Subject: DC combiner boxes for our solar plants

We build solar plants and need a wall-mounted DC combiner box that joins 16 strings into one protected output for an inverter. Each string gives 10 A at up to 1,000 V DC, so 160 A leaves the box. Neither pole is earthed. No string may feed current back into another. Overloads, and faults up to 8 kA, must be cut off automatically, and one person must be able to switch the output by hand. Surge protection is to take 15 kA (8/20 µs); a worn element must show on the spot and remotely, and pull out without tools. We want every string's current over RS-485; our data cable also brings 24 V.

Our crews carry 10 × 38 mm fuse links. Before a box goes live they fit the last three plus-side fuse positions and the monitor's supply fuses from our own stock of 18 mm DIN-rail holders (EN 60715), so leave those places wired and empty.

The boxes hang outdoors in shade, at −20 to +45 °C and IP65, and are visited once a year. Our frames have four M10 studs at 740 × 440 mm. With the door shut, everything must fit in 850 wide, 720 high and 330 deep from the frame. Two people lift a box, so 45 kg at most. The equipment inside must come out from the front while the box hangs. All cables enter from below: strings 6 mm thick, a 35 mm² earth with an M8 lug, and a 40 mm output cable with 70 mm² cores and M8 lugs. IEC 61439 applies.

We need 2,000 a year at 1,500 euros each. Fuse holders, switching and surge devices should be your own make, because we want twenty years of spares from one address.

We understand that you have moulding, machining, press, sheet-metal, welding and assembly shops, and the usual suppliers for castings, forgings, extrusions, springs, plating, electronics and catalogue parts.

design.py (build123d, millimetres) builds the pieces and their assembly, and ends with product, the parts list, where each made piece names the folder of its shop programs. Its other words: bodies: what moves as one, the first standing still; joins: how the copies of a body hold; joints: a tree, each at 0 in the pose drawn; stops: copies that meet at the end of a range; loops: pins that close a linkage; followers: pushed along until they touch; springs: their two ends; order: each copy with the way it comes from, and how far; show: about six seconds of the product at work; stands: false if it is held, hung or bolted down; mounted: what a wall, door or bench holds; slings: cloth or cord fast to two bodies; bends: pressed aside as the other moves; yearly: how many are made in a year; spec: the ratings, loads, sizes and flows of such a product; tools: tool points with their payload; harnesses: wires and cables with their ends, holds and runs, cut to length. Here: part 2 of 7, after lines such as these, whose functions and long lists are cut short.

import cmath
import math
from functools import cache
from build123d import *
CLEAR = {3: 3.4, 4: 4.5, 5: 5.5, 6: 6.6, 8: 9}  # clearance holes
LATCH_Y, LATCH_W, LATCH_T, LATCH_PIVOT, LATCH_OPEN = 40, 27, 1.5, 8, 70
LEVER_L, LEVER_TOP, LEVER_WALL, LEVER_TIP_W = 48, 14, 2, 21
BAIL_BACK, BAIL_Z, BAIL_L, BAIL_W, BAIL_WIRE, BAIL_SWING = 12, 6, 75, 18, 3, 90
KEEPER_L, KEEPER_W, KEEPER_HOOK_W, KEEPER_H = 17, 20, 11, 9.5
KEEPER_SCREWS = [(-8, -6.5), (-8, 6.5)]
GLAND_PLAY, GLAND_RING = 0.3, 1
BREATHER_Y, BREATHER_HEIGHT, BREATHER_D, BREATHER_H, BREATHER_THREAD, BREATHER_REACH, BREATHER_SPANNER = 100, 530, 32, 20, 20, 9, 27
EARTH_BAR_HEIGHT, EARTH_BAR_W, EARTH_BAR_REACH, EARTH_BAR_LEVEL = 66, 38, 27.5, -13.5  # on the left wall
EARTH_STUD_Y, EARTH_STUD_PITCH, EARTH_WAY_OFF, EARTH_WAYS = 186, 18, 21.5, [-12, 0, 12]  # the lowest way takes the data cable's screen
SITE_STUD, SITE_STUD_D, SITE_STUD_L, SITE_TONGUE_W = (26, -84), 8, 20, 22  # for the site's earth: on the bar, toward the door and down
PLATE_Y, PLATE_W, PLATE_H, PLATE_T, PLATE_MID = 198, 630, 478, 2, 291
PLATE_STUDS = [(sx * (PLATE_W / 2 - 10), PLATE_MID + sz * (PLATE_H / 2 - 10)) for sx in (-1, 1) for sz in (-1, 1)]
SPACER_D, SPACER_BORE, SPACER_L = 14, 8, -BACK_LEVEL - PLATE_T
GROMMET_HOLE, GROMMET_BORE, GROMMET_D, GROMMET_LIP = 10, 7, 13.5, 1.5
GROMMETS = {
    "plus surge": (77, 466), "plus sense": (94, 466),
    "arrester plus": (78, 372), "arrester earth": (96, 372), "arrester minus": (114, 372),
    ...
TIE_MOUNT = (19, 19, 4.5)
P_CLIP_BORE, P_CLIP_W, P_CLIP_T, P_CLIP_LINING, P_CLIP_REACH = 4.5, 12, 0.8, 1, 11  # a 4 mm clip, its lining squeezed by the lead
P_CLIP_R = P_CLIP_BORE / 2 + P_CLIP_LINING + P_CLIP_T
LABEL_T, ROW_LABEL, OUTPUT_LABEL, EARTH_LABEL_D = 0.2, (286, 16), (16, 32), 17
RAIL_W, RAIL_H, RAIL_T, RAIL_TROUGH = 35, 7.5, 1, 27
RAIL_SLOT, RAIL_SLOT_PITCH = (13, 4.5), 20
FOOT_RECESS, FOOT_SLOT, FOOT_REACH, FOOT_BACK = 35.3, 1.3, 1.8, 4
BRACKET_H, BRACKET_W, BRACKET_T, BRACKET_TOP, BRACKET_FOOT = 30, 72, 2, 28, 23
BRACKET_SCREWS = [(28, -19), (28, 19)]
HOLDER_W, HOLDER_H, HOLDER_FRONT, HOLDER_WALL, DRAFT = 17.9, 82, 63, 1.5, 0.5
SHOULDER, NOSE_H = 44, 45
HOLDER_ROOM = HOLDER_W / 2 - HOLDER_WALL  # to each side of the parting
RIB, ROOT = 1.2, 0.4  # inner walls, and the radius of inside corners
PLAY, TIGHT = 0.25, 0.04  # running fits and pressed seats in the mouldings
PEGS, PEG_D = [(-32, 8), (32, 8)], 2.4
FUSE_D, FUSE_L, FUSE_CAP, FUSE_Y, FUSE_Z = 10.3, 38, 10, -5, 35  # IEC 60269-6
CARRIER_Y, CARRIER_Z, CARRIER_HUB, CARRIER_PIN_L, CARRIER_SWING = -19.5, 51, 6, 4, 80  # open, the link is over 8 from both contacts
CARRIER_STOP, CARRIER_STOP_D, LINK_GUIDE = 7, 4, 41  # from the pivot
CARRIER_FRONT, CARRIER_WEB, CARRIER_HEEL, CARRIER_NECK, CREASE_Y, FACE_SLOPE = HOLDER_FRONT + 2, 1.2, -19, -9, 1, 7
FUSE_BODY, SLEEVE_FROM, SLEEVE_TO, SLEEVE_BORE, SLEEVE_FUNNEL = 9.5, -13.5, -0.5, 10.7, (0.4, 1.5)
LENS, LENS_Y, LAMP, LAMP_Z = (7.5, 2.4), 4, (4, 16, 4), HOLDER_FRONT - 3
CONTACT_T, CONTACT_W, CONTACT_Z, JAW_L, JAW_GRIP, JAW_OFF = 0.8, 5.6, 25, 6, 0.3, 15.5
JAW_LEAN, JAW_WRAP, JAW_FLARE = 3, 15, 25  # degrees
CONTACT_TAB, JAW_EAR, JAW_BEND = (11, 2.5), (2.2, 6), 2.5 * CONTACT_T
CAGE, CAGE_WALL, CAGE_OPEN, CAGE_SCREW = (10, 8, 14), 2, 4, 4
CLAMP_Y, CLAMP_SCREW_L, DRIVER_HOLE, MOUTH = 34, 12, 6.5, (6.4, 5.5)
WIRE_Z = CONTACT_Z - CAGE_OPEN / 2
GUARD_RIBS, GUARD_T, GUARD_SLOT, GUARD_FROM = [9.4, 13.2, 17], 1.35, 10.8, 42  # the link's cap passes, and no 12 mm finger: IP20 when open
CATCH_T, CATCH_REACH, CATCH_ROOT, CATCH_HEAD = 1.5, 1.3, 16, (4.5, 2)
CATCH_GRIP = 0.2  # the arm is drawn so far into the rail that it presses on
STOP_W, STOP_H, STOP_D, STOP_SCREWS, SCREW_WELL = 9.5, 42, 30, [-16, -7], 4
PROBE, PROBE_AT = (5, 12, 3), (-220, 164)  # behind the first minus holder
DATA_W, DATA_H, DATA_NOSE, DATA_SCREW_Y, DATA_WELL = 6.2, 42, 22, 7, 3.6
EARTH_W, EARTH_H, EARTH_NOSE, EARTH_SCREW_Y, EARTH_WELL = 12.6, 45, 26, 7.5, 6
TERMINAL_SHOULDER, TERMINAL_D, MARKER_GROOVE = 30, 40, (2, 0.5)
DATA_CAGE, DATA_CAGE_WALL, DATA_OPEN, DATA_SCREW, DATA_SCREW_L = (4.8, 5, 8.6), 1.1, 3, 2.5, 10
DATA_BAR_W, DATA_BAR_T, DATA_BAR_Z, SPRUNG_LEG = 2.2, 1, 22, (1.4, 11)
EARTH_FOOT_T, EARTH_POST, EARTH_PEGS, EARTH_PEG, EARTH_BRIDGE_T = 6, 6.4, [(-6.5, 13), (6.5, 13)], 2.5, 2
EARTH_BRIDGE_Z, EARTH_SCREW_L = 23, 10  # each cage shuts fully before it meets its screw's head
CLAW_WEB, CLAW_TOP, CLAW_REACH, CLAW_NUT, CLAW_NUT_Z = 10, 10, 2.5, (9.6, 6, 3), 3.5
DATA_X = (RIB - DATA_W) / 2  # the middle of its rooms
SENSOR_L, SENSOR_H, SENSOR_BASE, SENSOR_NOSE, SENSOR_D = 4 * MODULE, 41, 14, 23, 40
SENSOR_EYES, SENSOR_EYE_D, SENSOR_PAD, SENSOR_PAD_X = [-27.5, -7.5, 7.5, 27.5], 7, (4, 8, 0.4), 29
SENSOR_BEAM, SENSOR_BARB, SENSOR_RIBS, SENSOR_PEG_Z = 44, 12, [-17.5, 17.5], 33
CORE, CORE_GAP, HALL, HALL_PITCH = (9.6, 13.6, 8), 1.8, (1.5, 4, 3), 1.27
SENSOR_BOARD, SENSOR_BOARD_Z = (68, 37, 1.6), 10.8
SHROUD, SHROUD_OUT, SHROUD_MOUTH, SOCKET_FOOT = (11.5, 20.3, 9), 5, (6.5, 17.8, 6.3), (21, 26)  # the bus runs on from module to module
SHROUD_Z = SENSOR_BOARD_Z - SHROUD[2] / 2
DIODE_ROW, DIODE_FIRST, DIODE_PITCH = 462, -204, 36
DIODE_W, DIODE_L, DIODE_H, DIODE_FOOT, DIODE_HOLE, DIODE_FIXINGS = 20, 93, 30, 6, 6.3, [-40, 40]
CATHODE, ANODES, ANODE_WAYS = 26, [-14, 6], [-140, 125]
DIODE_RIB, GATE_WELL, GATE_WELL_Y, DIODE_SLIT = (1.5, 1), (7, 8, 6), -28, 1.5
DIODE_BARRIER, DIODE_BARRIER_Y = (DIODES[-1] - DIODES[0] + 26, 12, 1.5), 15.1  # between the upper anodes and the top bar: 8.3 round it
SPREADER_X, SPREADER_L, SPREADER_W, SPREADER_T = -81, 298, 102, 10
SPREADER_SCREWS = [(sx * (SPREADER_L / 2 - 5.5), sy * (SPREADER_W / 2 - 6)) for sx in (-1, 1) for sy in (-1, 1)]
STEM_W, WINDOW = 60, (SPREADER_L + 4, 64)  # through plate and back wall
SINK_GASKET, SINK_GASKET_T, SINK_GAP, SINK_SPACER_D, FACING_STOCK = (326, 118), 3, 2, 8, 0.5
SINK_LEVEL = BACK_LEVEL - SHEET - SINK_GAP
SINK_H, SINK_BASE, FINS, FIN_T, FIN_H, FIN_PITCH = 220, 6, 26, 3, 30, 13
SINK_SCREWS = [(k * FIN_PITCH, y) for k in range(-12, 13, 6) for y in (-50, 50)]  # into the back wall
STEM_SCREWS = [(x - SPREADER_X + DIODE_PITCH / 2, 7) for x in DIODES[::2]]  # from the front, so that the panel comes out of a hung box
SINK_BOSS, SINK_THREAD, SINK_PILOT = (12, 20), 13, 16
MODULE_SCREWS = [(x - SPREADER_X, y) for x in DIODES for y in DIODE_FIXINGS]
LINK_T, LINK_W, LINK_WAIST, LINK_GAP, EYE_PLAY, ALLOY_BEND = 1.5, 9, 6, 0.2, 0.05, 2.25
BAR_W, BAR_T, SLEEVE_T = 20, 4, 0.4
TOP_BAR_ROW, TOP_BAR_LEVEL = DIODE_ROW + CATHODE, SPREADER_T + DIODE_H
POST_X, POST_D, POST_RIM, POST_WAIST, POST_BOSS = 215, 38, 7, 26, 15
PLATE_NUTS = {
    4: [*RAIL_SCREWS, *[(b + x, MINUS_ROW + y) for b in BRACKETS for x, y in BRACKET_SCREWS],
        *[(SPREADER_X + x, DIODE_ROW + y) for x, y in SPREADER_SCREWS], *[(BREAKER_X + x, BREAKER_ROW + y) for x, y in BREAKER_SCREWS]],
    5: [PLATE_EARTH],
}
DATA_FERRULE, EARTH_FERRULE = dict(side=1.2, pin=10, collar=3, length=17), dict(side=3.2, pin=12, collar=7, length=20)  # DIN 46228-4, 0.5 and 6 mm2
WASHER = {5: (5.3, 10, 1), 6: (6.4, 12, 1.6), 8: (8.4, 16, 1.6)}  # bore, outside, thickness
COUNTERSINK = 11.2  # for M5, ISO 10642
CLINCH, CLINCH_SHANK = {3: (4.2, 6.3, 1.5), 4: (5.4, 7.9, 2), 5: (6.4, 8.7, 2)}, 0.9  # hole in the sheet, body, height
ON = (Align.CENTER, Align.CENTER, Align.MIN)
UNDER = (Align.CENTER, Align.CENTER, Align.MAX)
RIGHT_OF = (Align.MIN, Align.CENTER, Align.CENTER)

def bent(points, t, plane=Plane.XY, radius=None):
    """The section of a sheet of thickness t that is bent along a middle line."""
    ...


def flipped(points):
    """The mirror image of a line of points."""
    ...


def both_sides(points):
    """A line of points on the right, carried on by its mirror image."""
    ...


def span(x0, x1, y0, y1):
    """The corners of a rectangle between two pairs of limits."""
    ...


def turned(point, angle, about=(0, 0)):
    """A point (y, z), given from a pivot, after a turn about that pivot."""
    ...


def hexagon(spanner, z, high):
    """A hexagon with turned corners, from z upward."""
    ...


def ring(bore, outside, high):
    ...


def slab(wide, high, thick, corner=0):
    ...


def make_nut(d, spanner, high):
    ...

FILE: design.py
def make_latch_lever():
    """Drawn shut, about its pivot. Its cheeks lie on the base when shut, and their toes when open."""
    low, top, turn = LATCH_T - LATCH_PIVOT, LEVER_TOP - LATCH_PIVOT, math.radians(LATCH_OPEN)
    toe = (-low * math.sin(turn) + 5 * math.cos(turn), low * math.cos(turn) + 5 * math.sin(turn))
    plan = [(-LEVER_L, -LEVER_TIP_W / 2), (-18, -LATCH_W / 2), (10, -LATCH_W / 2), (10, LATCH_W / 2), (-18, LATCH_W / 2), (-LEVER_L, LEVER_TIP_W / 2)]
    with BuildPart() as lever:
        with BuildSketch(Plane.XZ):
            Polygon((-LEVER_L, top), (-LEVER_L, 0), (-30, low), (-8, low), (0, -5), (4.5, -3), toe, (4, top), align=None)
        extrude(amount=LATCH_W / 2, both=True)
        with BuildSketch() as outline:
            Polygon(*plan, align=None)
            fillet(outline.vertices().group_by(Axis.X)[0], 4)
        extrude(amount=LEVER_TOP, both=True, mode=Mode.INTERSECT)
        with BuildSketch(Plane.XY.offset(top - LEVER_WALL)):  # hollow underneath
            add(outline.sketch)
            offset(amount=-LEVER_WALL)
        extrude(amount=-LEVER_TOP, mode=Mode.SUBTRACT)
        with BuildSketch():  # window for the bail
            Polygon(*span(-BAIL_BACK - BAIL_WIRE / 2, 10, LEVER_WALL - LATCH_W / 2, LATCH_W / 2 - LEVER_WALL), align=None)
        extrude(amount=LEVER_TOP, both=True, mode=Mode.SUBTRACT)
        with BuildSketch(Plane.XY.offset(top)):  # thumb dish
            with Locations((14 - LEVER_L, 0)):
                RectangleRounded(18, 15, 3)
            with Locations((3.5 - LEVER_L, 0)), GridLocations(0, LEVER_TIP_W - 5, 1, 2):  # and two dimples at the tip
                Circle(1.25)
        extrude(amount=-0.8, mode=Mode.SUBTRACT)
        with BuildSketch(Plane.XZ):
            with Locations((0, 0), (-BAIL_BACK, BAIL_Z - LATCH_PIVOT)):
                Circle(BAIL_WIRE / 2 + 0.05)
        extrude(amount=LATCH_W, both=True, mode=Mode.SUBTRACT)
    return lever.part


def make_latch_bail():
    y = (BAIL_W - BAIL_WIRE) / 2
    with BuildPart() as bail:
        with BuildLine():
            FilletPolyline((0, -y), (BAIL_L, -y), (BAIL_L, y), (0, y), radius=2)
        with BuildSketch(Plane.YZ):
            with Locations((-y, 0)):
                Circle(BAIL_WIRE / 2 - 0.02)
        sweep()
        Cylinder(BAIL_WIRE / 2, LATCH_W, rotation=(90, 0, 0))
        with Locations(*[(0, s * (LATCH_W / 2 - LEVER_WALL - 1.1), 0) for s in (-1, 1)]):  # collars inside the cheeks
            Cylinder(2.5, 2, rotation=(90, 0, 0))
    return bail.part


def make_latch_keeper():
    """The bail lies in its hook at x = 0 and pulls toward -x."""
    with BuildPart() as keeper:
        with BuildSketch() as foot:
            Polygon(*span(-KEEPER_L, -4, -KEEPER_W / 2, KEEPER_W / 2), align=None)
            fillet(foot.vertices(), 2.5)
            with Locations(*KEEPER_SCREWS):
                Circle(CLEAR[3] / 2, mode=Mode.SUBTRACT)
        extrude(amount=LATCH_T)
        with BuildSketch(Plane.XZ):  # hook
            Polygon(*span(-4.8, 1, 0, KEEPER_H), align=None)
            with Locations((2, BAIL_Z)):
                SlotCenterToCenter(4, BAIL_WIRE + 0.3, mode=Mode.SUBTRACT)
            Polygon(*span(-0.5, 1, 0, BAIL_Z), align=None, mode=Mode.SUBTRACT)
        extrude(amount=KEEPER_HOOK_W / 2, both=True)
        with BuildSketch(Plane.XZ):  # rib between the screws
            Polygon((2 - KEEPER_L, LATCH_T), (-4.8, LATCH_T), (-4.8, KEEPER_H), align=None)
        extrude(amount=2.5, both=True)
    return keeper.part


def make_gland_body(d, thread, spanner, high, **_):
    with BuildPart() as body:
        add(hexagon(spanner, GLAND_RING, 0.2 * high))
        with Locations((0, 0, -thread)):
            Cylinder(d / 2, thread + 0.65 * high, align=ON)
        chamfer(body.edges().sort_by(Axis.Z)[0], 0.7)
        Hole(0.45 * d - 1)
    return body.part


def make_gland_seal(d, spanner, high, cable, **_):
    with BuildPart() as seal:
        add(ring(d, spanner, GLAND_RING))  # under the hexagon
        with BuildSketch(Plane.XY.offset(0.35 * high)):  # round the cable
            Circle(0.45 * d - 1)
            Circle(cable / 2, mode=Mode.SUBTRACT)
        extrude(amount=0.55 * high)
    return seal.part


def make_gland_cap(d, spanner, high, cable, **_):
    low, neck = 0.2 * high + 2 * GLAND_RING, 0.78 * high
    with BuildPart() as cap:
        with Locations((0, 0, neck)):
            Cylinder(0.48 * spanner, high - neck, align=ON)
        fillet(cap.edges().sort_by(Axis.Z)[-1], 0.18 * high)
        add(hexagon(spanner, low, neck - low))
        Cylinder(d / 2, 0.67 * high, align=ON, mode=Mode.SUBTRACT)
        Cylinder(0.45 * d - 1, 0.9 * high, align=ON, mode=Mode.SUBTRACT)
        Hole(cable / 2 + 1)
    return cap.part


def make_gland_locknut(d, nut, nut_h, **_):
    return make_nut(d, nut, nut_h)


def make_breather():
    with BuildPart() as breather:
        with Locations((0, 0, 6)):
            Cylinder(BREATHER_D / 2, BREATHER_H - 6, align=ON)
        fillet(breather.edges().sort_by(Axis.Z)[-1], 4)
        add(hexagon(BREATHER_SPANNER, GLAND_RING, 6 - GLAND_RING))
        Cylinder(BREATHER_THREAD / 2, 2 * BREATHER_REACH)
        Cylinder(6, 2 * BREATHER_REACH, mode=Mode.SUBTRACT)  # up to the membrane
    return breather.part


def make_earth_bar():
    """An angle: its foot lies on the wall, with x toward the door from its studs, and its leg has a thread for each lead.

    A tongue rises from the foot to the M8 stud, where the site's 35 mm2 lug lies on the copper, high enough to rise straight from its gland
    """
    face = EARTH_STUD_Y - PLATE_Y + EARTH_BAR_LEVEL
    leg = face - BAR_T / 2
    (x, y), half = SITE_STUD, SITE_TONGUE_W / 2
    with BuildPart() as bar:
        extrude(bent([(x, BAR_T / 2), (leg, BAR_T / 2), (leg, EARTH_BAR_REACH)], BAR_T, Plane.XZ), EARTH_BAR_W / 2, both=True)
        with BuildSketch() as tongue:
            Polygon(*span(x - half, x + half, y - half, EARTH_BAR_W / 2), align=None)
            fillet(tongue.vertices(), 3)
        extrude(amount=BAR_T)
        with GridLocations(0, EARTH_STUD_PITCH, 1, 2):
            Hole(4)  # clears the studs' flanges
        with Locations(SITE_STUD):
            Hole(SITE_STUD_D / 2)
        with BuildSketch(Plane.YZ.offset(face)), Locations(*[(way, EARTH_WAY_OFF) for way in EARTH_WAYS]):
            Circle(5 / 2)
        extrude(amount=-BAR_T, mode=Mode.SUBTRACT)
    return bar.part


# ================================================================ plate and rails
def make_plate_spacer():
    return ring(SPACER_BORE, SPACER_D, SPACER_L)


def make_mounting_plate():
    holes = {**{CLINCH[d][0]: places for d, places in PLATE_NUTS.items()}, CLEAR[6]: [(POST_X, TOP_BAR_ROW)], 8: PLATE_STUDS, GROMMET_HOLE: GROMMETS.values()}
    with BuildPart() as plate:
        with BuildSketch():
            with Locations((0, PLATE_MID)):
                RectangleRounded(PLATE_W, PLATE_H, 2)
            with Locations((SPREADER_X, DIODE_ROW)):
                RectangleRounded(*WINDOW, 2, mode=Mode.SUBTRACT)
            for d, places in holes.items():
                with Locations(*places):
                    Circle(d / 2, mode=Mode.SUBTRACT)
        extrude(amount=-PLATE_T)
    return plate.part


def make_grommet():
    with BuildPart() as grommet:
        with Locations((0, 0, 0), (0, 0, -PLATE_T - GROMMET_LIP)):
            Cylinder(GROMMET_D / 2, GROMMET_LIP, align=ON)
        rims = grommet.edges().filter_by(GeomType.CIRCLE).sort_by(Axis.Z)
        fillet([rims[0], rims[-1]], 1)
        Cylinder(GROMMET_HOLE / 2, PLATE_T, align=UNDER)
        Hole(GROMMET_BORE / 2)
    return grommet.part


def make_tie_mount():
    wide, long, high = TIE_MOUNT
    with BuildPart() as mount:
        add(slab(wide, long, 1.5, corner=2))
        Box(9, 9, high, align=ON)
        with Locations((0, 0, 1.5)):  # ways for the tie
            with PolarLocations(0, 2, angular_range=180):
                Box(4, wide, 1.8, align=ON, mode=Mode.SUBTRACT)
    return mount.part


def make_lead_clip():
    """A P-clip, from its screw hole; band and lining are drawn as one"""
    with BuildPart() as clip:
        with BuildSketch():
            Circle(P_CLIP_W / 2)
            Rectangle(P_CLIP_REACH, P_CLIP_W, align=(Align.MIN, Align.CENTER))
            Circle(WASHER[5][0] / 2, mode=Mode.SUBTRACT)
        extrude(amount=2 * P_CLIP_T)
        with Locations(Pos(P_CLIP_REACH, 0, P_CLIP_R) * Rot(90, 0, 0)):
            Cylinder(P_CLIP_R, P_CLIP_W)
            Cylinder(P_CLIP_BORE / 2, P_CLIP_W, mode=Mode.SUBTRACT)
    return clip.part


def make_row_label():
    return slab(*ROW_LABEL, LABEL_T, corner=1)


def make_output_label():
    return slab(*OUTPUT_LABEL, LABEL_T, corner=1)


def make_earth_label():
    with BuildPart() as label:
        Cylinder(EARTH_LABEL_D / 2, LABEL_T, align=ON)
    return label.part


def make_rail(length):
    """EN 60715 top hat, its back on z = 0."""
    web, top = (RAIL_TROUGH - RAIL_T) / 2, RAIL_H - RAIL_T / 2
    with BuildPart() as rail:
        extrude(bent(both_sides([(RAIL_W / 2, top), (web, top), (web, RAIL_T / 2)]), RAIL_T, Plane.YZ, radius=1.3), length / 2, both=True)
        with BuildSketch():
            with GridLocations(RAIL_SLOT_PITCH, 0, 2 * int((length / 2 - 10) / RAIL_SLOT_PITCH) + 1, 1):
                SlotOverall(*RAIL_SLOT)
        extrude(amount=RAIL_T, mode=Mode.SUBTRACT)
    return rail.part


def make_rail_bracket():
    """Lifts the minus row, so that the plus cables pass under it."""
    web, top = BRACKET_TOP / 2, BRACKET_H - BRACKET_T / 2
    line = [(-web, top), (web, top), (web, BRACKET_T / 2), (web + BRACKET_FOOT, BRACKET_T / 2)]
    with BuildPart() as bracket:
        extrude(bent(line, BRACKET_T, Plane.XZ), BRACKET_W / 2, both=True)
        ends = bracket.edges().filter_by(Axis.Z).group_by(Axis.X)
        fillet(ends[0] + ends[-1], 3)
        Hole(CLINCH[4][0] / 2)
        with Locations(*BRACKET_SCREWS):
            Hole(CLEAR[4] / 2)
    return bracket.part


def device_outline(high, shoulder, nose=0, front=0, lower_hook=True):
    """(y, z) round a device with a DIN foot, which hangs on the rail's upper lip."""
    top, low = RAIL_W / 2, RAIL_W / 2 - FOOT_RECESS
    hook = top - FOOT_REACH
    under = [(-hook, -FOOT_BACK), (-hook, -FOOT_SLOT), (low, -FOOT_SLOT)] if lower_hook else [(low, -FOOT_BACK)]
    face = [(high / 2, -FOOT_BACK), (high / 2, shoulder)] + ([(nose / 2, shoulder), (nose / 2, front)] if nose else [])
    return [*under, (low, 0), (top, 0), (top, -FOOT_SLOT), (hook, -FOOT_SLOT), (hook, -FOOT_SLOT - RIB), (top + 2, -FOOT_BACK), *both_sides(face)]


def device(wide, *sizes):
    with BuildPart() as part:
        with BuildSketch(Plane.YZ):
            Polygon(*device_outline(*sizes), align=None)
        extrude(amount=wide / 2, both=True)
    return part.part


def make_end_stop():
    with BuildPart() as stop:
        add(device(STOP_W, STOP_H, STOP_D))
        with Locations(*[(0, y, STOP_D) for y in STOP_SCREWS]):
            CounterBoreHole(3 / 2, 3, SCREW_WELL, depth=14)
        with Locations((0, 4, STOP_D), (0, 14, STOP_D)):  # seats for markers
            Box(STOP_W - 2, 7, 3, mode=Mode.SUBTRACT)
    return stop.part


# ================================================================ fuse holder
def drafted(outline, depth, plane=Plane.YZ, angle=DRAFT):
    """A prism on an outline in the plane, with the mould's draft."""
    with BuildPart() as prism:
        with BuildSketch(plane):
            Polygon(*outline, align=None)
        extrude(amount=depth, dir=plane.z_dir)
        draft(prism.faces().filter_by(Axis(plane.location), reverse=True), neutral_plane=plane, angle=angle)
    return prism.part


def eased(outline, depth):
    """The outside of a device that is moulded on its side. Its inside corners are round, but where they take the rail."""
    with BuildPart() as prism:
        add(drafted(outline, depth))
        fillet(prism.edges().filter_by(lambda e: e.is_interior and e.center().Z > 1), ROOT)
    return prism.part


def pocket(outline, depth, plane=Plane.YZ):
    """The core of a room in a moulding: it rounds the room's corners and the roots of its walls."""
    pull = Axis(plane.location)
    deeper = drafted(outline, depth + 1, plane)
    with BuildPart() as core:
        add(drafted(outline, depth, plane))
        fillet(core.faces().sort_by(pull)[-1].edges(), ROOT)
        add(deeper.fillet(ROOT + 0.1, deeper.edges().group_by(pull)[1].filter_by(lambda e: not e.is_interior)), mode=Mode.INTERSECT)
    return core.part


def roots(part, axis, level):
    """The inside corners where ribs and bosses stand on the wall that lies at this level."""
    return part.edges().filter_by_position(axis, level - 0.01, level + 0.01).filter_by(lambda e: e.is_interior)


def risen(outline, start, end, angle=DRAFT):
    """A prism on the (x, y) outline that narrows from z = start to z = end."""
    if end > start:
        return drafted(outline, end - start, Plane.XY.offset(start), angle)
    return drafted([(y, x) for x, y in outline], start - end, Plane.YX.offset(-start), angle)


def centred(wide, high, x=0, y=0):
    return span(x - wide / 2, x + wide / 2, y - high / 2, y + high / 2)


def coil(wire, outside, length):
    return ring(outside - 2 * wire, outside, length)


def drafted_pin(d, length):
    """A pin from its root at the origin along +x, with the mould's draft."""
    with BuildPart(Plane.YZ) as pin:
        Cone(d / 2, d / 2 - length * math.tan(math.radians(DRAFT)), length, align=ON)
    return pin.part


def sloped(y, z):
    """A point of the holder's face, which falls back below its crease."""
    return y, z - (CREASE_Y - y) * math.tan(math.radians(FACE_SLOPE))


def holder_outside():
    outline = device_outline(HOLDER_H, SHOULDER, NOSE_H, HOLDER_FRONT, lower_hook=False)
    chin = outline.index((-NOSE_H / 2, HOLDER_FRONT))
    outline[chin:chin + 1] = [sloped(y, HOLDER_FRONT) for y in (CREASE_Y, -NOSE_H / 2)]
    with BuildPart() as half:
        add(eased(outline, HOLDER_W / 2))
        chamfer(half.faces().sort_by(Axis.X)[-1].edges().filter_by(lambda e: e.center().Z > 1), 0.4)
    return half.part


def link_guide():
    """A rib about the carrier's pivot. It keeps the link down in its sleeve while the lower cap enters its jaws."""
    lean = HOLDER_ROOM * math.tan(math.radians(DRAFT))
    start, end = (math.degrees(math.asin((z - CARRIER_Z) / LINK_GUIDE)) for z in (CONTACT_Z + 3, SHOULDER + 3))
    with BuildPart() as rib:
        with BuildSketch(Plane.XY.rotated((start, 0, 0))):
            Polygon((0, LINK_GUIDE), (HOLDER_ROOM, LINK_GUIDE - lean), (HOLDER_ROOM, LINK_GUIDE + RIB + lean), (0, LINK_GUIDE + RIB), align=None)
        revolve(axis=Axis.X, revolution_arc=end - start)
    return Pos(0, CARRIER_Y, CARRIER_Z) * rib.part


@cache
def holder_half():
    """The half shell at +x: rooms for carrier, contacts, cages and catch open toward the parting."""
    wall, end, nose = HOLDER_WALL, HOLDER_H / 2, NOSE_H / 2
    near, far = CLAMP_Y - CAGE[1] / 2 - PLAY, CLAMP_Y + CAGE[1] / 2 + PLAY  # the cage runs between these
    room, lip, chin = near - RIB, RAIL_W / 2, CARRIER_Z - CARRIER_HUB / 2
    roof, inner, out = SHOULDER - wall, end - wall, HOLDER_FRONT + 1
    arm, (head_w, head_h), deck = CATCH_GRIP - lip - CATCH_T / 2, CATCH_HEAD, CATCH_ROOT - RIB
    neck, head = (CATCH_T - TIGHT) / 2, (head_w - TIGHT) / 2
    seat, stop = room - CONTACT_TAB[1], turned(((wall + CARRIER_STOP_D) / 2 - 0.05, -CARRIER_STOP), CARRIER_SWING, (CARRIER_Y, CARRIER_Z))
    sill, lintel = WIRE_Z - MOUTH[1] / 2, WIRE_Z + MOUTH[1] / 2

    def rib(y, top):
        return [(y, CONTACT_Z), (y, top), (y + RIB, top), (y + RIB, CONTACT_Z)]

    def guide(z):
        return [(inner, z), (far, z), (far, z + RIB), (inner, z + RIB)]

    fuse_room = [(-room, CONTACT_Z), *rib(-seat, CONTACT_Z + 2), *rib(seat - RIB, CONTACT_Z + 2), (room, CONTACT_Z), (room, roof),
                 (nose - wall, roof), (nose - wall, out), (-nose - 1, out), (-nose - 1, chin), (wall - nose, chin), (wall - nose, roof), (-room, roof)]
    back_room = [(arm + head + RIB, wall), (lip + wall, wall), (lip + wall, -FOOT_SLOT), (lip + 2 * wall, wall - FOOT_BACK), (inner, wall - FOOT_BACK),
                 (inner, deck), (room, deck), (room, CONTACT_Z - RIB), (arm + head + RIB, CONTACT_Z - RIB)]
    catch_room = [(-end - 1, -FOOT_BACK - 1), (arm + head, -FOOT_BACK - 1), (arm + head, deck), (arm + neck, deck), (arm + neck, CATCH_ROOT),
                  (arm + head, CATCH_ROOT), (arm + head, CATCH_ROOT + head_h), (arm - head, CATCH_ROOT + head_h),
                  (arm - head, CATCH_ROOT), (arm - neck, CATCH_ROOT), (arm - neck, deck), (-inner, deck), (-inner, 0), (-end - 1, 0)]
    core = [(-room, CATCH_ROOT), (arm - head - RIB, CATCH_ROOT), (arm - head - RIB, CATCH_ROOT + head_h + RIB), (arm + head, CATCH_ROOT + head_h + RIB),
            (arm + head, CONTACT_Z - RIB), (-room, CONTACT_Z - RIB)]
    cage_room = [(near, CATCH_ROOT), (inner, CATCH_ROOT), *guide(sill - RIB), *guide(lintel), *guide(lintel + CAGE_OPEN), (inner, roof), (near, roof)]
    with BuildPart() as half:
        add(holder_outside())
        for outline in (fuse_room, back_room, catch_room, core, cage_room, flipped(cage_room)):
            add(pocket(outline, HOLDER_ROOM), mode=Mode.SUBTRACT)
        for s in (-1, 1):
            add(drafted(span(s * CLAMP_Y, s * (end + 1), sill, lintel), MOUTH[0] / 2), mode=Mode.SUBTRACT)
            add(drafted(span(s * seat, s * room, CONTACT_Z, CONTACT_Z + CONTACT_T), CONTACT_TAB[0] / 2 + 0.05), mode=Mode.SUBTRACT)
        add(drafted(span(-CLAMP_Y, CLAMP_Y, CONTACT_Z, CONTACT_Z + CONTACT_T), CONTACT_W / 2 + 0.05), mode=Mode.SUBTRACT)  # slots for the contacts' tails
        with Locations((0, -CLAMP_Y, SHOULDER), (0, CLAMP_Y, SHOULDER)):
            Hole(DRIVER_HOLE / 2, depth=2 * wall)
        with Locations((HOLDER_ROOM, CARRIER_Y, CARRIER_Z)):  # the carrier's pivot
            add(drafted_pin(PEG_D, CARRIER_PIN_L), rotation=(0, 0, 180))
        with Locations((HOLDER_ROOM, *stop)):  # its weight keeps the open carrier against this
            add(drafted_pin(CARRIER_STOP_D, CARRIER_PIN_L), rotation=(0, 0, 180))
        for y in GUARD_RIBS:  # screen the upper jaws
            add(drafted(span(y - GUARD_T / 2, y + GUARD_T / 2, GUARD_FROM, HOLDER_FRONT - 1), GUARD_SLOT / 2 - HOLDER_ROOM, Plane.YZ.offset(HOLDER_ROOM), -DRAFT))
        fillet(roots(half.part, Axis.X, HOLDER_ROOM).filter_by(lambda e: GUARD_RIBS[0] - RIB < e.center().Y < GUARD_RIBS[-1] + RIB and e.center().Z > GUARD_FROM - 1), ROOT)
        add(link_guide())
    return half.part


def make_holder_right_shell():
    with BuildPart() as shell:
        add(holder_half())
        with Locations(*[(HOLDER_ROOM, y, z) for y, z in PEGS]):  # sockets for the pegs
            add(drafted_pin(PEG_D + 2.6, HOLDER_ROOM), rotation=(0, 0, 180))
        with Locations(*[(0, y, z) for y, z in PEGS]):
            add(drafted_pin(PEG_D, HOLDER_ROOM), mode=Mode.SUBTRACT)
    return shell.part


def make_holder_left_shell():
    with BuildPart() as shell:
        mirror(holder_half(), about=Plane.YZ)
        with Locations(*[(-HOLDER_ROOM, y, z) for y, z in PEGS]):  # pegs that locate the other half
            add(drafted_pin(PEG_D, HOLDER_ROOM + 3))
    return shell.part


def make_rail_catch():
    """A sprung arm with a ramped nose behind the rail's lower lip, and a tail for a screwdriver."""
    face, (head_w, head_h), back, end = CATCH_GRIP - RAIL_W / 2, CATCH_HEAD, 0.2 - FOOT_BACK, -HOLDER_H / 2
    rear, arm = face - CATCH_T, face - CATCH_T / 2
    outline = [(end, back), (face - 0.5, back), (face + CATCH_REACH, -2), (face + CATCH_REACH, -FOOT_SLOT), (face, -FOOT_SLOT), (face, CATCH_ROOT),
               (arm + head_w / 2, CATCH_ROOT), (arm + head_w / 2, CATCH_ROOT + head_h), (arm - head_w / 2, CATCH_ROOT + head_h), (arm - head_w / 2, CATCH_ROOT),
               (rear, CATCH_ROOT), (rear, back + CATCH_T), (end + CATCH_T, back + CATCH_T), (end + CATCH_T, -1.5), (end, -1.5)]
    with BuildPart() as catch:
        add(drafted(outline, HOLDER_ROOM - ROOT))
        chamfer(catch.edges().group_by(Axis.X)[1].filter_by(lambda e: e.center().Z > CATCH_ROOT - 1 and not e.is_interior), ROOT)
        mirror(about=Plane.YZ)
    return catch.part


def sleeve_core():
    """The bore of the carrier's sleeve, which passes the caps, and the funnel at its upper end."""
    flare, deep = SLEEVE_FUNNEL
    with BuildPart() as core:
        for y, wider in ((SLEEVE_TO - deep, 0), (SLEEVE_TO, flare)):
            with BuildSketch(Plane.XZ.offset(-y)), Locations((0, FUSE_Z - 0.8 * wider)):
                Circle(SLEEVE_BORE / 2 + wider)
        loft()
        with Locations((0, SLEEVE_TO - deep, FUSE_Z)):
            add(drafted_pin(SLEEVE_BORE, SLEEVE_TO - deep - SLEEVE_FROM), rotation=(0, 0, -90))
    return core.part


def make_fuse_carrier():
    """Drawn shut. The link slides endwise through the closed sleeve and stands on the toe; open, it stands 18 out of the holder."""
    wall, half, heel = HOLDER_WALL, HOLDER_ROOM - PLAY, CARRIER_HEEL
    under, spine, toe = HOLDER_FRONT, FUSE_Z + FUSE_D / 2 + 0.35, FUSE_Y - FUSE_L / 2
    *shank, nape = span(CARRIER_Y - wall / 2, CARRIER_Y + wall / 2, spine + 1, CARRIER_Z)
    tongue = [*shank, sloped(heel + wall, under), sloped(CARRIER_NECK + 1, under), sloped(CARRIER_NECK + 1, CARRIER_FRONT), sloped(heel, CARRIER_FRONT), nape]
    lid = [sloped(CARRIER_NECK, under), *span(CREASE_Y, NOSE_H / 2 + 1, under, CARRIER_FRONT), sloped(CARRIER_NECK, CARRIER_FRONT)]
    with BuildPart() as carrier:
        add(drafted(tongue, half))
        add(drafted(lid, HOLDER_W / 2 - 0.4))  # shuts on the shells; a finger pulls its upper edge
        with BuildSketch(Plane.YZ):  # toe
            Polygon(*span(toe - wall, toe, FUSE_Z - 4, spine + wall), align=None)
        extrude(amount=3)
        with BuildSketch(Plane.YZ):  # web
            Polygon((toe, spine), (14, spine), (18, under + 1), (CREASE_Y, under + 1), sloped(heel + 1, under + 1),
                    (CARRIER_Y, CARRIER_Z), (CARRIER_Y, spine + wall), (toe, spine + wall), align=None)
            with Locations((LENS_Y, LAMP_Z)):
                Rectangle(*LAMP[1:], mode=Mode.SUBTRACT)
        extrude(amount=CARRIER_WEB / 2)
        fillet(carrier.edges().filter_by(lambda e: e.is_interior and e.length > CARRIER_HUB and (e.center().Z > LAMP_Z or e.center().Y < CARRIER_Y)), ROOT)
        with Locations((0, CARRIER_Y, CARRIER_Z)):  # hub
            add(drafted_pin(CARRIER_HUB - 1, half))
            add(drafted_pin(PEG_D + PLAY, half).moved(Pos(-half, 0)), rotation=(0, 0, 180), mode=Mode.SUBTRACT)
        mirror(about=Plane.YZ)
        with BuildSketch(Plane.XZ.offset(-SLEEVE_TO)):  # sleeve
            with Locations((0, FUSE_Z)):
                Circle(FUSE_D / 2 + wall)
        extrude(amount=SLEEVE_TO - SLEEVE_FROM)
        add(sleeve_core(), mode=Mode.SUBTRACT)
        with Locations((0, LENS_Y, LAMP_Z)):
            Box(*LENS, CARRIER_FRONT - LAMP_Z, align=ON, mode=Mode.SUBTRACT)
    return carrier.part


def make_indicator_lens():
    return slab(LENS[0] - PLAY, LENS[1], CARRIER_FRONT - HOLDER_FRONT)


def make_indicator_lamp():
    """An LED with its resistor. A spring lead from each end lies on a cap with its skid, so it lights across a blown link."""
    x, cap, skid = 1.4, FUSE_Z + FUSE_D / 2 + 0.05, 1.6
    with BuildPart() as lamp:
        with Locations((0, LENS_Y, LAMP_Z)):
            Box(*LAMP)
        for way, foot in ((1, FUSE_Y + JAW_OFF + 1), (-1, SLEEVE_FROM - 2)):  # as they sit; free, they reach further
            end = LENS_Y + way * LAMP[1] / 2
            lead = [(end - way, LAMP_Z), (end + 1.5 * way, LAMP_Z), (foot + 1.2, cap + 4), (foot, cap), (foot - skid, cap), (foot - skid - 1, cap + 1)]
            extrude(bent(lead, 0.3, Plane.YZ.offset(x), radius=1), 0.4, both=True)
    return lamp.part


def make_fuse_link():
    with BuildPart() as fuse:
        Cylinder(FUSE_BODY / 2, FUSE_L)
        with Locations(*[(0, 0, s * (FUSE_L - FUSE_CAP) / 2) for s in (-1, 1)]):
            Cylinder(FUSE_D / 2, FUSE_CAP)
    return fuse.part


def fuse_contact(way, jaw, radii):
    """Two jaws along the line jaw, drawn JAW_GRIP into the cap, and a tail into the cage at way * CLAMP_Y."""
    y = FUSE_Y + way * JAW_OFF
    with BuildPart() as contact:
        extrude(bent(both_sides(jaw), CONTACT_T, Plane.XZ.offset(-y), radius=radii + radii[::-1]), JAW_L / 2, both=True)
        with BuildSketch(Plane.XY.offset(CONTACT_Z)):
            Polygon(*span(-CONTACT_W / 2, CONTACT_W / 2, y, way * (CLAMP_Y + CAGE[1] / 2)), align=None)
            with Locations((0, way * (CLAMP_Y - CAGE[1] / 2 - PLAY - RIB - CONTACT_TAB[1] / 2))):  # lies between two ribs of each shell
                Rectangle(*CONTACT_TAB)
        extrude(amount=CONTACT_T)
    return contact.part


def make_upper_contact():
    """The cap comes in from the front, and the jaws wrap past its middle."""
    seat, floor = FUSE_D / 2 + CONTACT_T / 2, CONTACT_Z + CONTACT_T / 2
    apex = turned((seat / math.cos(math.radians(JAW_WRAP + JAW_LEAN) / 2), 0), (JAW_WRAP - JAW_LEAN) / 2, (-JAW_GRIP, FUSE_Z))
    neck = turned((0, 2.2), JAW_WRAP, apex)
    jaw = [turned((0, 2), -JAW_FLARE, neck), neck, apex, (apex[0] - (apex[1] - floor) * math.tan(math.radians(JAW_LEAN)), floor)]
    return fuse_contact(1, jaw, [JAW_BEND, seat, JAW_BEND])


def make_lower_contact():
    """The cap comes in endwise, so the jaws are flat, and each has a flared ear on its upper edge."""
    x, edge, (long, wide) = (FUSE_D + CONTACT_T) / 2 - JAW_GRIP, FUSE_Y - JAW_OFF + JAW_L / 2, JAW_EAR
    ear = [(x, edge - 1), (x, edge + 1), turned((0, long), -JAW_FLARE, (x, edge + 1))]
    with BuildPart() as contact:
        add(fuse_contact(-1, [(x, FUSE_Z + wide / 2), (x, CONTACT_Z + CONTACT_T / 2)], [JAW_BEND]))
        for line in (ear, flipped(ear)):
            extrude(bent(line, CONTACT_T, Plane.XY.offset(FUSE_Z), radius=JAW_BEND), wide / 2, both=True)
    return contact.part


def cage_outside(wide, long, high, wall, taper=0):
    with BuildPart() as block:
        with BuildSketch(Plane.XZ), Locations((0, high / 2)):
            RectangleRounded(wide, high, wall)
        extrude(amount=long / 2, both=True, taper=taper)
    return block.part


def cage_blank(wide, long, high, wall, screw, taper=0):
    """Its roof is as thick as its screw."""
    with BuildPart() as cage:
        add(cage_outside(wide, long, high, wall, taper))
        with BuildSketch(Plane.XZ) as window:
            Polygon(*span(wall - wide / 2, wide / 2 - wall, wall, high - screw), align=None)
            fillet(window.vertices(), ROOT)
        extrude(amount=long / 2, both=True, taper=-taper, mode=Mode.SUBTRACT)
    return cage.part


def clamp_cage(wide, long, high, wall, screw, taper=0):
    """Its screw bears on the contact's tail and draws the floor up against the wire."""
    with BuildPart() as cage:
        add(cage_blank(wide, long, high, wall, screw, taper))
        with Locations((0, 0, high)):
            Hole(screw / 2, depth=screw + wall)
    return cage.part


def make_terminal_cage():
    return clamp_cage(*CAGE, CAGE_WALL, CAGE_SCREW)


# ================================================================ data and earth terminals
def grooved_shoulder(end):
    """A terminal's shoulder from its end inward, with the groove that takes a marker."""
    (wide, deep), z = MARKER_GROOVE, TERMINAL_SHOULDER
    return [(end, z), (end - wide, z), (end - wide, z - deep), (end - 2 * wide, z - deep), (end - 2 * wide, z)]


def data_outside():
    """Drawn toward +x. A slot frees the lower end as a leg, whose ramped barb snaps behind the rail's lip, EN 60715."""
    (thick, long), face = SPRUNG_LEG, RAIL_W / 2 - FOOT_RECESS
    barb, leg = CATCH_REACH - RAIL_W / 2, thick - DATA_H / 2
    toe, heel, *rest = device_outline(DATA_H, TERMINAL_SHOULDER, DATA_NOSE, TERMINAL_D, lower_hook=False)
    corner = rest.index((DATA_H / 2, -FOOT_BACK))
    rest[corner:corner + 1] = [(RAIL_W / 2 + 2, -FOOT_SLOT), (DATA_H / 2, 0)]
    for end, groove in ((DATA_H / 2, grooved_shoulder(DATA_H / 2)), (-DATA_H / 2, flipped(grooved_shoulder(DATA_H / 2)))):
        corner = rest.index((end, TERMINAL_SHOULDER))
        rest[corner:corner + 1] = groove
    return eased([toe, (barb, -2), (barb, -FOOT_SLOT), (face, -FOOT_SLOT), heel, (leg, 0), (leg, long), (face + RIB, long), (face + RIB, 0), *rest], DATA_W)


def make_data_housing():
    """Open at x = 0, where the next terminal's wall shuts it."""
    near, far = DATA_SCREW_Y - DATA_CAGE[1] / 2 - PLAY, DATA_SCREW_Y + DATA_CAGE[1] / 2 + PLAY  # the cage runs between these
    end, roof, depth = DATA_H / 2 - RIB, TERMINAL_D - RIB, DATA_W - RIB
    sill, lintel = DATA_BAR_Z - DATA_OPEN - DATA_CAGE_WALL - PLAY, DATA_BAR_Z + 2
    slot, root = RAIL_W / 2 - FOOT_RECESS + 2 * RIB, SPRUNG_LEG[1] + RIB
    clamp_room = [(near, sill), (DATA_H, sill), (DATA_H, lintel), (far, lintel), (far, roof), (near, roof)]
    shoulder = span(far + RIB, end, lintel + RIB, TERMINAL_SHOULDER - MARKER_GROOVE[1] - RIB)
    foot = [(slot, RIB), (end, RIB), (end, sill - RIB), (near - RIB, sill - RIB), (near - RIB, roof), (RIB - near, roof), (RIB - near, sill - RIB),
            (-end, sill - RIB), (-end, root), (slot, root)]
    with BuildPart() as housing:
        add(data_outside())
        for outline in (foot, clamp_room, shoulder, flipped(clamp_room), flipped(shoulder)):
            add(pocket(outline, depth), mode=Mode.SUBTRACT)
        with Locations((0, 0, DATA_BAR_Z + DATA_BAR_T / 2)):  # the bar's seat
            Box(depth, 2 * near + 2 * ROOT, DATA_BAR_T, align=RIGHT_OF, mode=Mode.SUBTRACT)
        with Locations((-DATA_X, 0, TERMINAL_D)), GridLocations(0, DATA_SCREW_Y, 1, 3):  # for the driver, and for a test probe
            Hole(DATA_WELL / 2, depth=2 * RIB)
        mirror(about=Plane.YZ, mode=Mode.REPLACE)
    return housing.part

def make_data_bar():
    with BuildPart() as bar:
        with BuildSketch() as plan:
            Rectangle(DATA_BAR_W, 2 * DATA_SCREW_Y + DATA_CAGE[1])
            Rectangle(DATA_CAGE[0], 2 * DATA_SCREW_Y - DATA_CAGE[1] - 4 * PLAY)
            fillet(plan.vertices(), DATA_BAR_T / 2)
        extrude(amount=DATA_BAR_T)
    return bar.part


def make_data_cage():
    return clamp_cage(*DATA_CAGE, DATA_CAGE_WALL, DATA_SCREW, DRAFT)


def earth_outside():
    lip, end, nose = FOOT_RECESS / 2, EARTH_H / 2, EARTH_NOSE / 2
    return eased(both_sides([(lip, 0), (lip, -FOOT_BACK), (end, -FOOT_BACK), *grooved_shoulder(end), (nose, TERMINAL_SHOULDER), (nose, TERMINAL_D)]), EARTH_W / 2)


def make_earth_shell():
    """Two alike are pressed onto the foot, face to face."""
    end, far, depth = EARTH_H / 2 - RIB, EARTH_SCREW_Y + CAGE[1] / 2 + PLAY, EARTH_W / 2 - RIB
    mouth, wire, under = EARTH_FERRULE["collar"] + 2 * PLAY, EARTH_BRIDGE_Z - EARTH_FERRULE["side"] / 2, TERMINAL_SHOULDER - MARKER_GROOVE[1] - RIB
    sill = wire - mouth / 2 - 2 * ROOT
    room = [(end, -FOOT_BACK - 1), (end, sill - RIB), (far, sill - RIB), (far, sill + 2), (far + RIB, sill + 2), (far + RIB, sill), (end, sill),
            (end, under), (far, under), (far, TERMINAL_D - RIB)]
    with BuildPart() as shell:
        add(earth_outside())
        add(pocket(both_sides(room), depth), mode=Mode.SUBTRACT)
        with Locations((0, -end, wire), (0, end, wire)):
            Cylinder(mouth / 2, 4 * RIB, rotation=(90, 0, 0), mode=Mode.SUBTRACT)
        with Locations((0, 0, TERMINAL_D)), GridLocations(0, EARTH_SCREW_Y, 1, 3):
            Hole(EARTH_WELL / 2, depth=2 * RIB)
        with Locations(*[(depth, y, z) for y, z in EARTH_PEGS]):
            add(drafted_pin(EARTH_PEG + 0.2, depth - PLAY), rotation=(0, 0, 180))
    return shell.part


def make_earth_foot():
    """It stands on the rail's lips and carries the bridge; the claw's screw passes down its post to the nut in its notch."""
    lip, shoulder = RAIL_W / 2 - PLAY, EARTH_BRIDGE_Z - CAGE_OPEN - CAGE_WALL - 0.6
    notch = [(CLAW_NUT[1] / 2 + 2 * PLAY, z) for z in (CLAW_NUT_Z + CLAW_NUT[2] + 1, 0)]
    with BuildPart() as foot:
        with BuildSketch(Plane.YZ) as side:
            Polygon(*both_sides([*notch, (lip, 0), (lip, 5), (10, shoulder), (EARTH_POST / 2, shoulder), (EARTH_POST / 2, EARTH_BRIDGE_Z)]), align=None)
            fillet(side.vertices(), 0.6)
            with Locations(*EARTH_PEGS):
                Circle(EARTH_PEG / 2, mode=Mode.SUBTRACT)
        extrude(amount=EARTH_FOOT_T / 2, both=True)
        Hole(CLEAR[3] / 2)
    return foot.part


def make_earth_claw():
    """Astride the foot. A nut across its cheeks draws four hooks up behind the rail's lips, EN 60715."""
    throat, tip, end = RAIL_W / 2 + 0.5, RAIL_W / 2 - CLAW_REACH, EARTH_H / 2 - RIB - PLAY
    *side, last = both_sides([(CLAW_WEB / 2, 0), (CLAW_WEB / 2, RAIL_T), (throat, RAIL_T), (throat, -RAIL_T), (tip, -RAIL_T), (tip, -FOOT_BACK),
                              (end, -FOOT_BACK), (end, CLAW_TOP / 2), (CLAW_WEB, CLAW_TOP)])
    with BuildPart() as claw:
        add(stirrup(EARTH_FOOT_T / 2 + LINK_GAP, [last, *side], [], corner=ROOT))
        with Locations((0, 0, CLAW_NUT_Z + CLAW_NUT[2])):
            Box(EARTH_W, CLAW_NUT[1] + 2 * PLAY, CLAW_NUT[2] + PLAY, align=UNDER, mode=Mode.SUBTRACT)
    return claw.part


def make_claw_nut():
    with BuildPart() as nut:
        add(slab(*CLAW_NUT, corner=0.6))
        Hole(3 / 2)
    return nut.part


def make_earth_bridge():
    with BuildPart() as bridge:
        add(slab(CONTACT_W, 2 * EARTH_SCREW_Y + CAGE[1], EARTH_BRIDGE_T, corner=1))
        Hole(CLEAR[3] / 2)
    return bridge.part


# ================================================================ sensors, diodes, cooling
def upward(outline):
    """An outline in (x, z), for a prism on Plane.ZX."""
    return [(z, x) for x, z in outline]


def sensor_outside(side):
    """side: the end at which its face has the pad for a marker."""
    half = SENSOR_L / 2 - 0.05
    with BuildPart() as housing:
        add(drafted(upward(span(-half, half, 0, SENSOR_D)), SENSOR_NOSE / 2, Plane.ZX))
        chamfer(housing.edges().filter_by(lambda e: e.center().Z > SENSOR_D - 1 and e.center().Y > 1), 0.8)
        add(drafted(upward(span(-half, half, 0, SENSOR_BASE)), SENSOR_H / 2, Plane.ZX))
        add(drafted(upward(span(-half, half, -FOOT_BACK, HOLDER_WALL)), RAIL_W / 2 + 2, Plane.ZX))
        fillet(housing.edges().filter_by(Axis.X).filter_by(lambda e: e.is_interior and e.center().Z > 1), ROOT)
        wide, high, proud = SENSOR_PAD
        add(drafted(upward(centred(wide, 2 * proud, side * SENSOR_PAD_X, SENSOR_D)), high / 2, Plane.ZX))
    return housing.part


def sensor_half(recess, pad_side):
    """The half at +y. The board lies between two ribs and the base's roof; each eye is a tube that carries a core."""
    wall, half, nose = HOLDER_WALL, SENSOR_L / 2 - HOLDER_WALL, SENSOR_NOSE / 2
    seat = SENSOR_BOARD_Z - 0.15
    ribs = [(x + side * RIB / 2, z) for x in SENSOR_RIBS for side, z in ((-1, wall), (-1, seat), (1, seat), (1, wall))]
    with BuildPart() as housing:
        add(sensor_outside(pad_side))
        for top, depth in ((SENSOR_D, nose), (SENSOR_BASE + 0.05, SENSOR_H / 2)):
            add(pocket(upward([(-half, wall), *ribs, (half, wall), (half, top - wall), (-half, top - wall)]), depth - wall, Plane.ZX), mode=Mode.SUBTRACT)
        add(drafted(upward(span(-SENSOR_L, SENSOR_L, -FOOT_BACK - 1, 0.15)), recess, Plane.ZX), mode=Mode.SUBTRACT)
        for s in (-1, 1):  # windows for the bus
            add(drafted(upward(centred(4, SHROUD[2] + PLAY, s * SENSOR_L / 2, SHROUD_Z)), (SHROUD[1] + PLAY) / 2, Plane.ZX), mode=Mode.SUBTRACT)
        with Locations(*[(x, nose - wall, WIRE_Z) for x in SENSOR_EYES]):
            add(drafted_pin(CORE[0], nose - wall), rotation=(0, 0, -90))
            add(drafted_pin(CORE[0] + 0.6, nose - wall - CORE[2] / 2), rotation=(0, 0, -90))
        fillet(roots(housing.part, Axis.Y, nose - wall).filter_by(lambda e: e.is_closed), ROOT)
        with Locations(*[(x, 0, WIRE_Z) for x in SENSOR_EYES]):
            add(drafted_pin(SENSOR_EYE_D, nose), rotation=(0, 0, 90), mode=Mode.SUBTRACT)
    return housing.part


def make_sensor_upper_half():
    """Its hook hangs on the upper lip of the rail, EN 60715."""
    room = SENSOR_NOSE / 2 - HOLDER_WALL
    with BuildPart() as half:
        add(sensor_half(RAIL_W / 2, -1))
        add(drafted(span(-SENSOR_BEAM / 2, SENSOR_BEAM / 2, -FOOT_SLOT - HOLDER_WALL, -FOOT_SLOT), FOOT_REACH, Plane.XZ.offset(-RAIL_W / 2)))
        with Locations(*[(x, room, SENSOR_PEG_Z) for x in SENSOR_RIBS]):  # sockets for the pegs
            add(drafted_pin(PEG_D + 2.6, room), rotation=(0, 0, -90))
        with Locations(*[(x, 0, SENSOR_PEG_Z) for x in SENSOR_RIBS]):
            add(drafted_pin(PEG_D, room), rotation=(0, 0, 90), mode=Mode.SUBTRACT)
    return half.part


def make_sensor_lower_half():
    """A slot frees a beam, whose ramped barb snaps behind the rail's lower lip."""
    face, room = FOOT_RECESS - RAIL_W / 2, SENSOR_NOSE / 2 - HOLDER_WALL
    with BuildPart() as half:
        add(sensor_half(face, 1))
        add(drafted(upward(span(-SENSOR_BEAM / 2, SENSOR_BEAM / 2, -FOOT_SLOT - 0.15, 0.15)), SENSOR_H / 2, Plane.ZX), mode=Mode.SUBTRACT)
        with BuildSketch(Plane.YZ):
            Polygon((face, 0.3 - FOOT_BACK), (face, -FOOT_SLOT), (face - FOOT_REACH, -FOOT_SLOT - 0.03), (face - FOOT_REACH, -2), align=None)
        extrude(amount=SENSOR_BARB / 2, both=True)
        with Locations(*[(x, room, SENSOR_PEG_Z) for x in SENSOR_RIBS]):  # pegs that locate the other half
            add(drafted_pin(PEG_D, room + 3), rotation=(0, 0, -90))
    return half.part


def make_sensor_core():
    """10 A in its eye give 7 mT in its gap."""
    with BuildPart() as core:
        add(ring(*CORE))
        Box(CORE_GAP, CORE[1], CORE[2], align=(Align.CENTER, Align.MAX, Align.MIN), mode=Mode.SUBTRACT)
    return core.part


def make_hall_sensor():
    """It stands on its three leads in the core's gap."""
    top, board = WIRE_Z - CORE[0] / 2 - 0.1, SENSOR_BOARD_Z + SENSOR_BOARD[2]
    with BuildPart() as sensor:
        with Locations((0, 0, top)):
            Box(*HALL, align=UNDER)
            with GridLocations(0, HALL_PITCH, 1, 3):
                Box(0.4, 0.5, top - board, align=UNDER)
    return sensor.part


def make_sensor_board():
    return slab(*SENSOR_BOARD, corner=1)


def make_sensor_header():
    with BuildPart() as header:
        with Locations((-SENSOR_L / 2 - SHROUD_OUT, 0, SHROUD_Z)):
            Box(*SHROUD, align=RIGHT_OF)
            Box(*SHROUD_MOUTH, align=RIGHT_OF, mode=Mode.SUBTRACT)
    return header.part


def make_sensor_socket():
    (start, heel), (deep, wide, high) = SOCKET_FOOT, SHROUD_MOUTH
    with BuildPart() as socket:
        with Locations((start, 0, SHROUD_Z)):
            Box(SENSOR_L / 2 - SHROUD_OUT + deep - start, wide - PLAY, high - PLAY, align=RIGHT_OF)
            Box(heel - start, wide - PLAY, SHROUD[2], align=RIGHT_OF)
    return socket.part


def make_sensor_end_cap():
    deep, wide, high = SHROUD_MOUTH
    with BuildPart() as cap:
        with Locations((SENSOR_L / 2 - SHROUD_OUT, 0, SHROUD_Z)):
            Box(2 * SHROUD_OUT, *SHROUD[1:], align=RIGHT_OF)
            Box(deep, wide - PLAY, high - PLAY - TIGHT, align=RIGHT_OF, mode=Mode.SUBTRACT)
    return cap.part


def make_temperature_probe():
    return slab(*PROBE, corner=1)


def make_diode_module():
    """Module 20: base 93 x 20, two 6.3 holes at 80, three M5 terminals."""
    terminals = [(0, y, DIODE_H) for y in (*ANODES, CATHODE)]
    with BuildPart() as module:
        add(slab(DIODE_W, DIODE_L, DIODE_FOOT, corner=1.5))
        add(slab(DIODE_W, 68, DIODE_H - 3))
        with Locations(*terminals):
            Box(13, 13, 3, align=UNDER)
            Hole(5 / 2, depth=10)
        with Locations(*[(0, (low[1] + high[1]) / 2, DIODE_H - 3) for low, high in zip(terminals, terminals[1:])]):  # ribs between the terminals
            Box(DIODE_W, *DIODE_RIB, align=ON)
        with Locations((0, GATE_WELL_Y, DIODE_H - 3)), GridLocations(GATE_WELL[0] + RIB, 0, 2, 1):  # the case's wells for gate pins, empty in a diode
            Box(*GATE_WELL, align=UNDER, mode=Mode.SUBTRACT)
        with Locations(*[(0, y) for y in DIODE_FIXINGS]):
            Hole(DIODE_HOLE / 2)
        with Locations((0, DIODE_L / 2, DIODE_FOOT)):
            Box(DIODE_SLIT, DIODE_L - 2 * DIODE_FIXINGS[1], DIODE_FOOT / 2, align=UNDER, mode=Mode.SUBTRACT)
    return module.part


def make_diode_barrier():
    """It stands on the modules' cases, between their upper anodes and the top bar."""
    return slab(*DIODE_BARRIER)


def spreader_section():
    """As extruded, with stock on flange and stem."""
    with BuildSketch(Plane.YZ) as section:
        Polygon(*both_sides([(STEM_W / 2, SINK_LEVEL - FACING_STOCK), (STEM_W / 2, 0), (SPREADER_W / 2, 0), (SPREADER_W / 2, SPREADER_T + FACING_STOCK)]), align=None)
        fillet(section.vertices(), 1)
    return section.sketch


def make_heat_spreader():
    """A T section, milled flat to 0.05 on both sides: the diodes sit on its flange, and its stem reaches the sink behind the box."""
    with BuildPart() as spreader:
        extrude(spreader_section(), SPREADER_L / 2, both=True)
        split(bisect_by=Plane.XY.offset(SPREADER_T), keep=Keep.BOTTOM)
        split(bisect_by=Plane.XY.offset(SINK_LEVEL))
        with Locations(*MODULE_SCREWS):
            Hole(5 / 2)
        with Locations(*SPREADER_SCREWS):
            Hole(CLEAR[4] / 2)
        with Locations(*[(x, y, SPREADER_T) for x, y in STEM_SCREWS]):
            CounterSinkHole(CLEAR[5] / 2, COUNTERSINK / 2, counter_sink_angle=90)
    return spreader.part


def sink_section():
    """As extruded, with stock on its face and a rib for each blind thread."""
    foot = (Align.CENTER, Align.MIN)
    with BuildSketch(Plane.XZ) as section:
        with Locations((0, -FACING_STOCK)):
            Rectangle((FINS - 1) * FIN_PITCH + FIN_T, SINK_BASE + FACING_STOCK, align=foot)
        with GridLocations(FIN_PITCH, 0, FINS, 1):
            Rectangle(FIN_T, SINK_BASE + FIN_H, align=foot)
        with Locations(*[(x, 0) for x, _ in STEM_SCREWS]):
            Rectangle(*SINK_BOSS, align=foot)
        fillet(section.vertices(), 0.4)
    return section.sketch


def make_heat_sink():
    """Upright fins in the open air behind the box"""
    with BuildPart() as sink:
        extrude(sink_section(), SINK_H / 2, both=True)
        split(bisect_by=Plane.XY)
        with Locations(*SINK_SCREWS):
            Hole(CLEAR[4] / 2)
        with Locations(*[(x, -y) for x, y in STEM_SCREWS]):
            Cylinder(5 / 2, SINK_THREAD, align=ON, mode=Mode.SUBTRACT)
            Cylinder(4.2 / 2, SINK_PILOT, align=ON, mode=Mode.SUBTRACT)
    return sink.part


def make_sink_gasket():
    """Drawn free. Ten screws draw the sink onto its spacers on the back wall, and so squeeze it by a third."""
    with BuildPart() as gasket:
        with BuildSketch():
            RectangleRounded(*SINK_GASKET, 6)
            RectangleRounded(*WINDOW, 2, mode=Mode.SUBTRACT)
            with Locations(*SINK_SCREWS):
                Circle(SINK_SPACER_D / 2, mode=Mode.SUBTRACT)
        extrude(amount=SINK_GASKET_T)
    return gasket.part
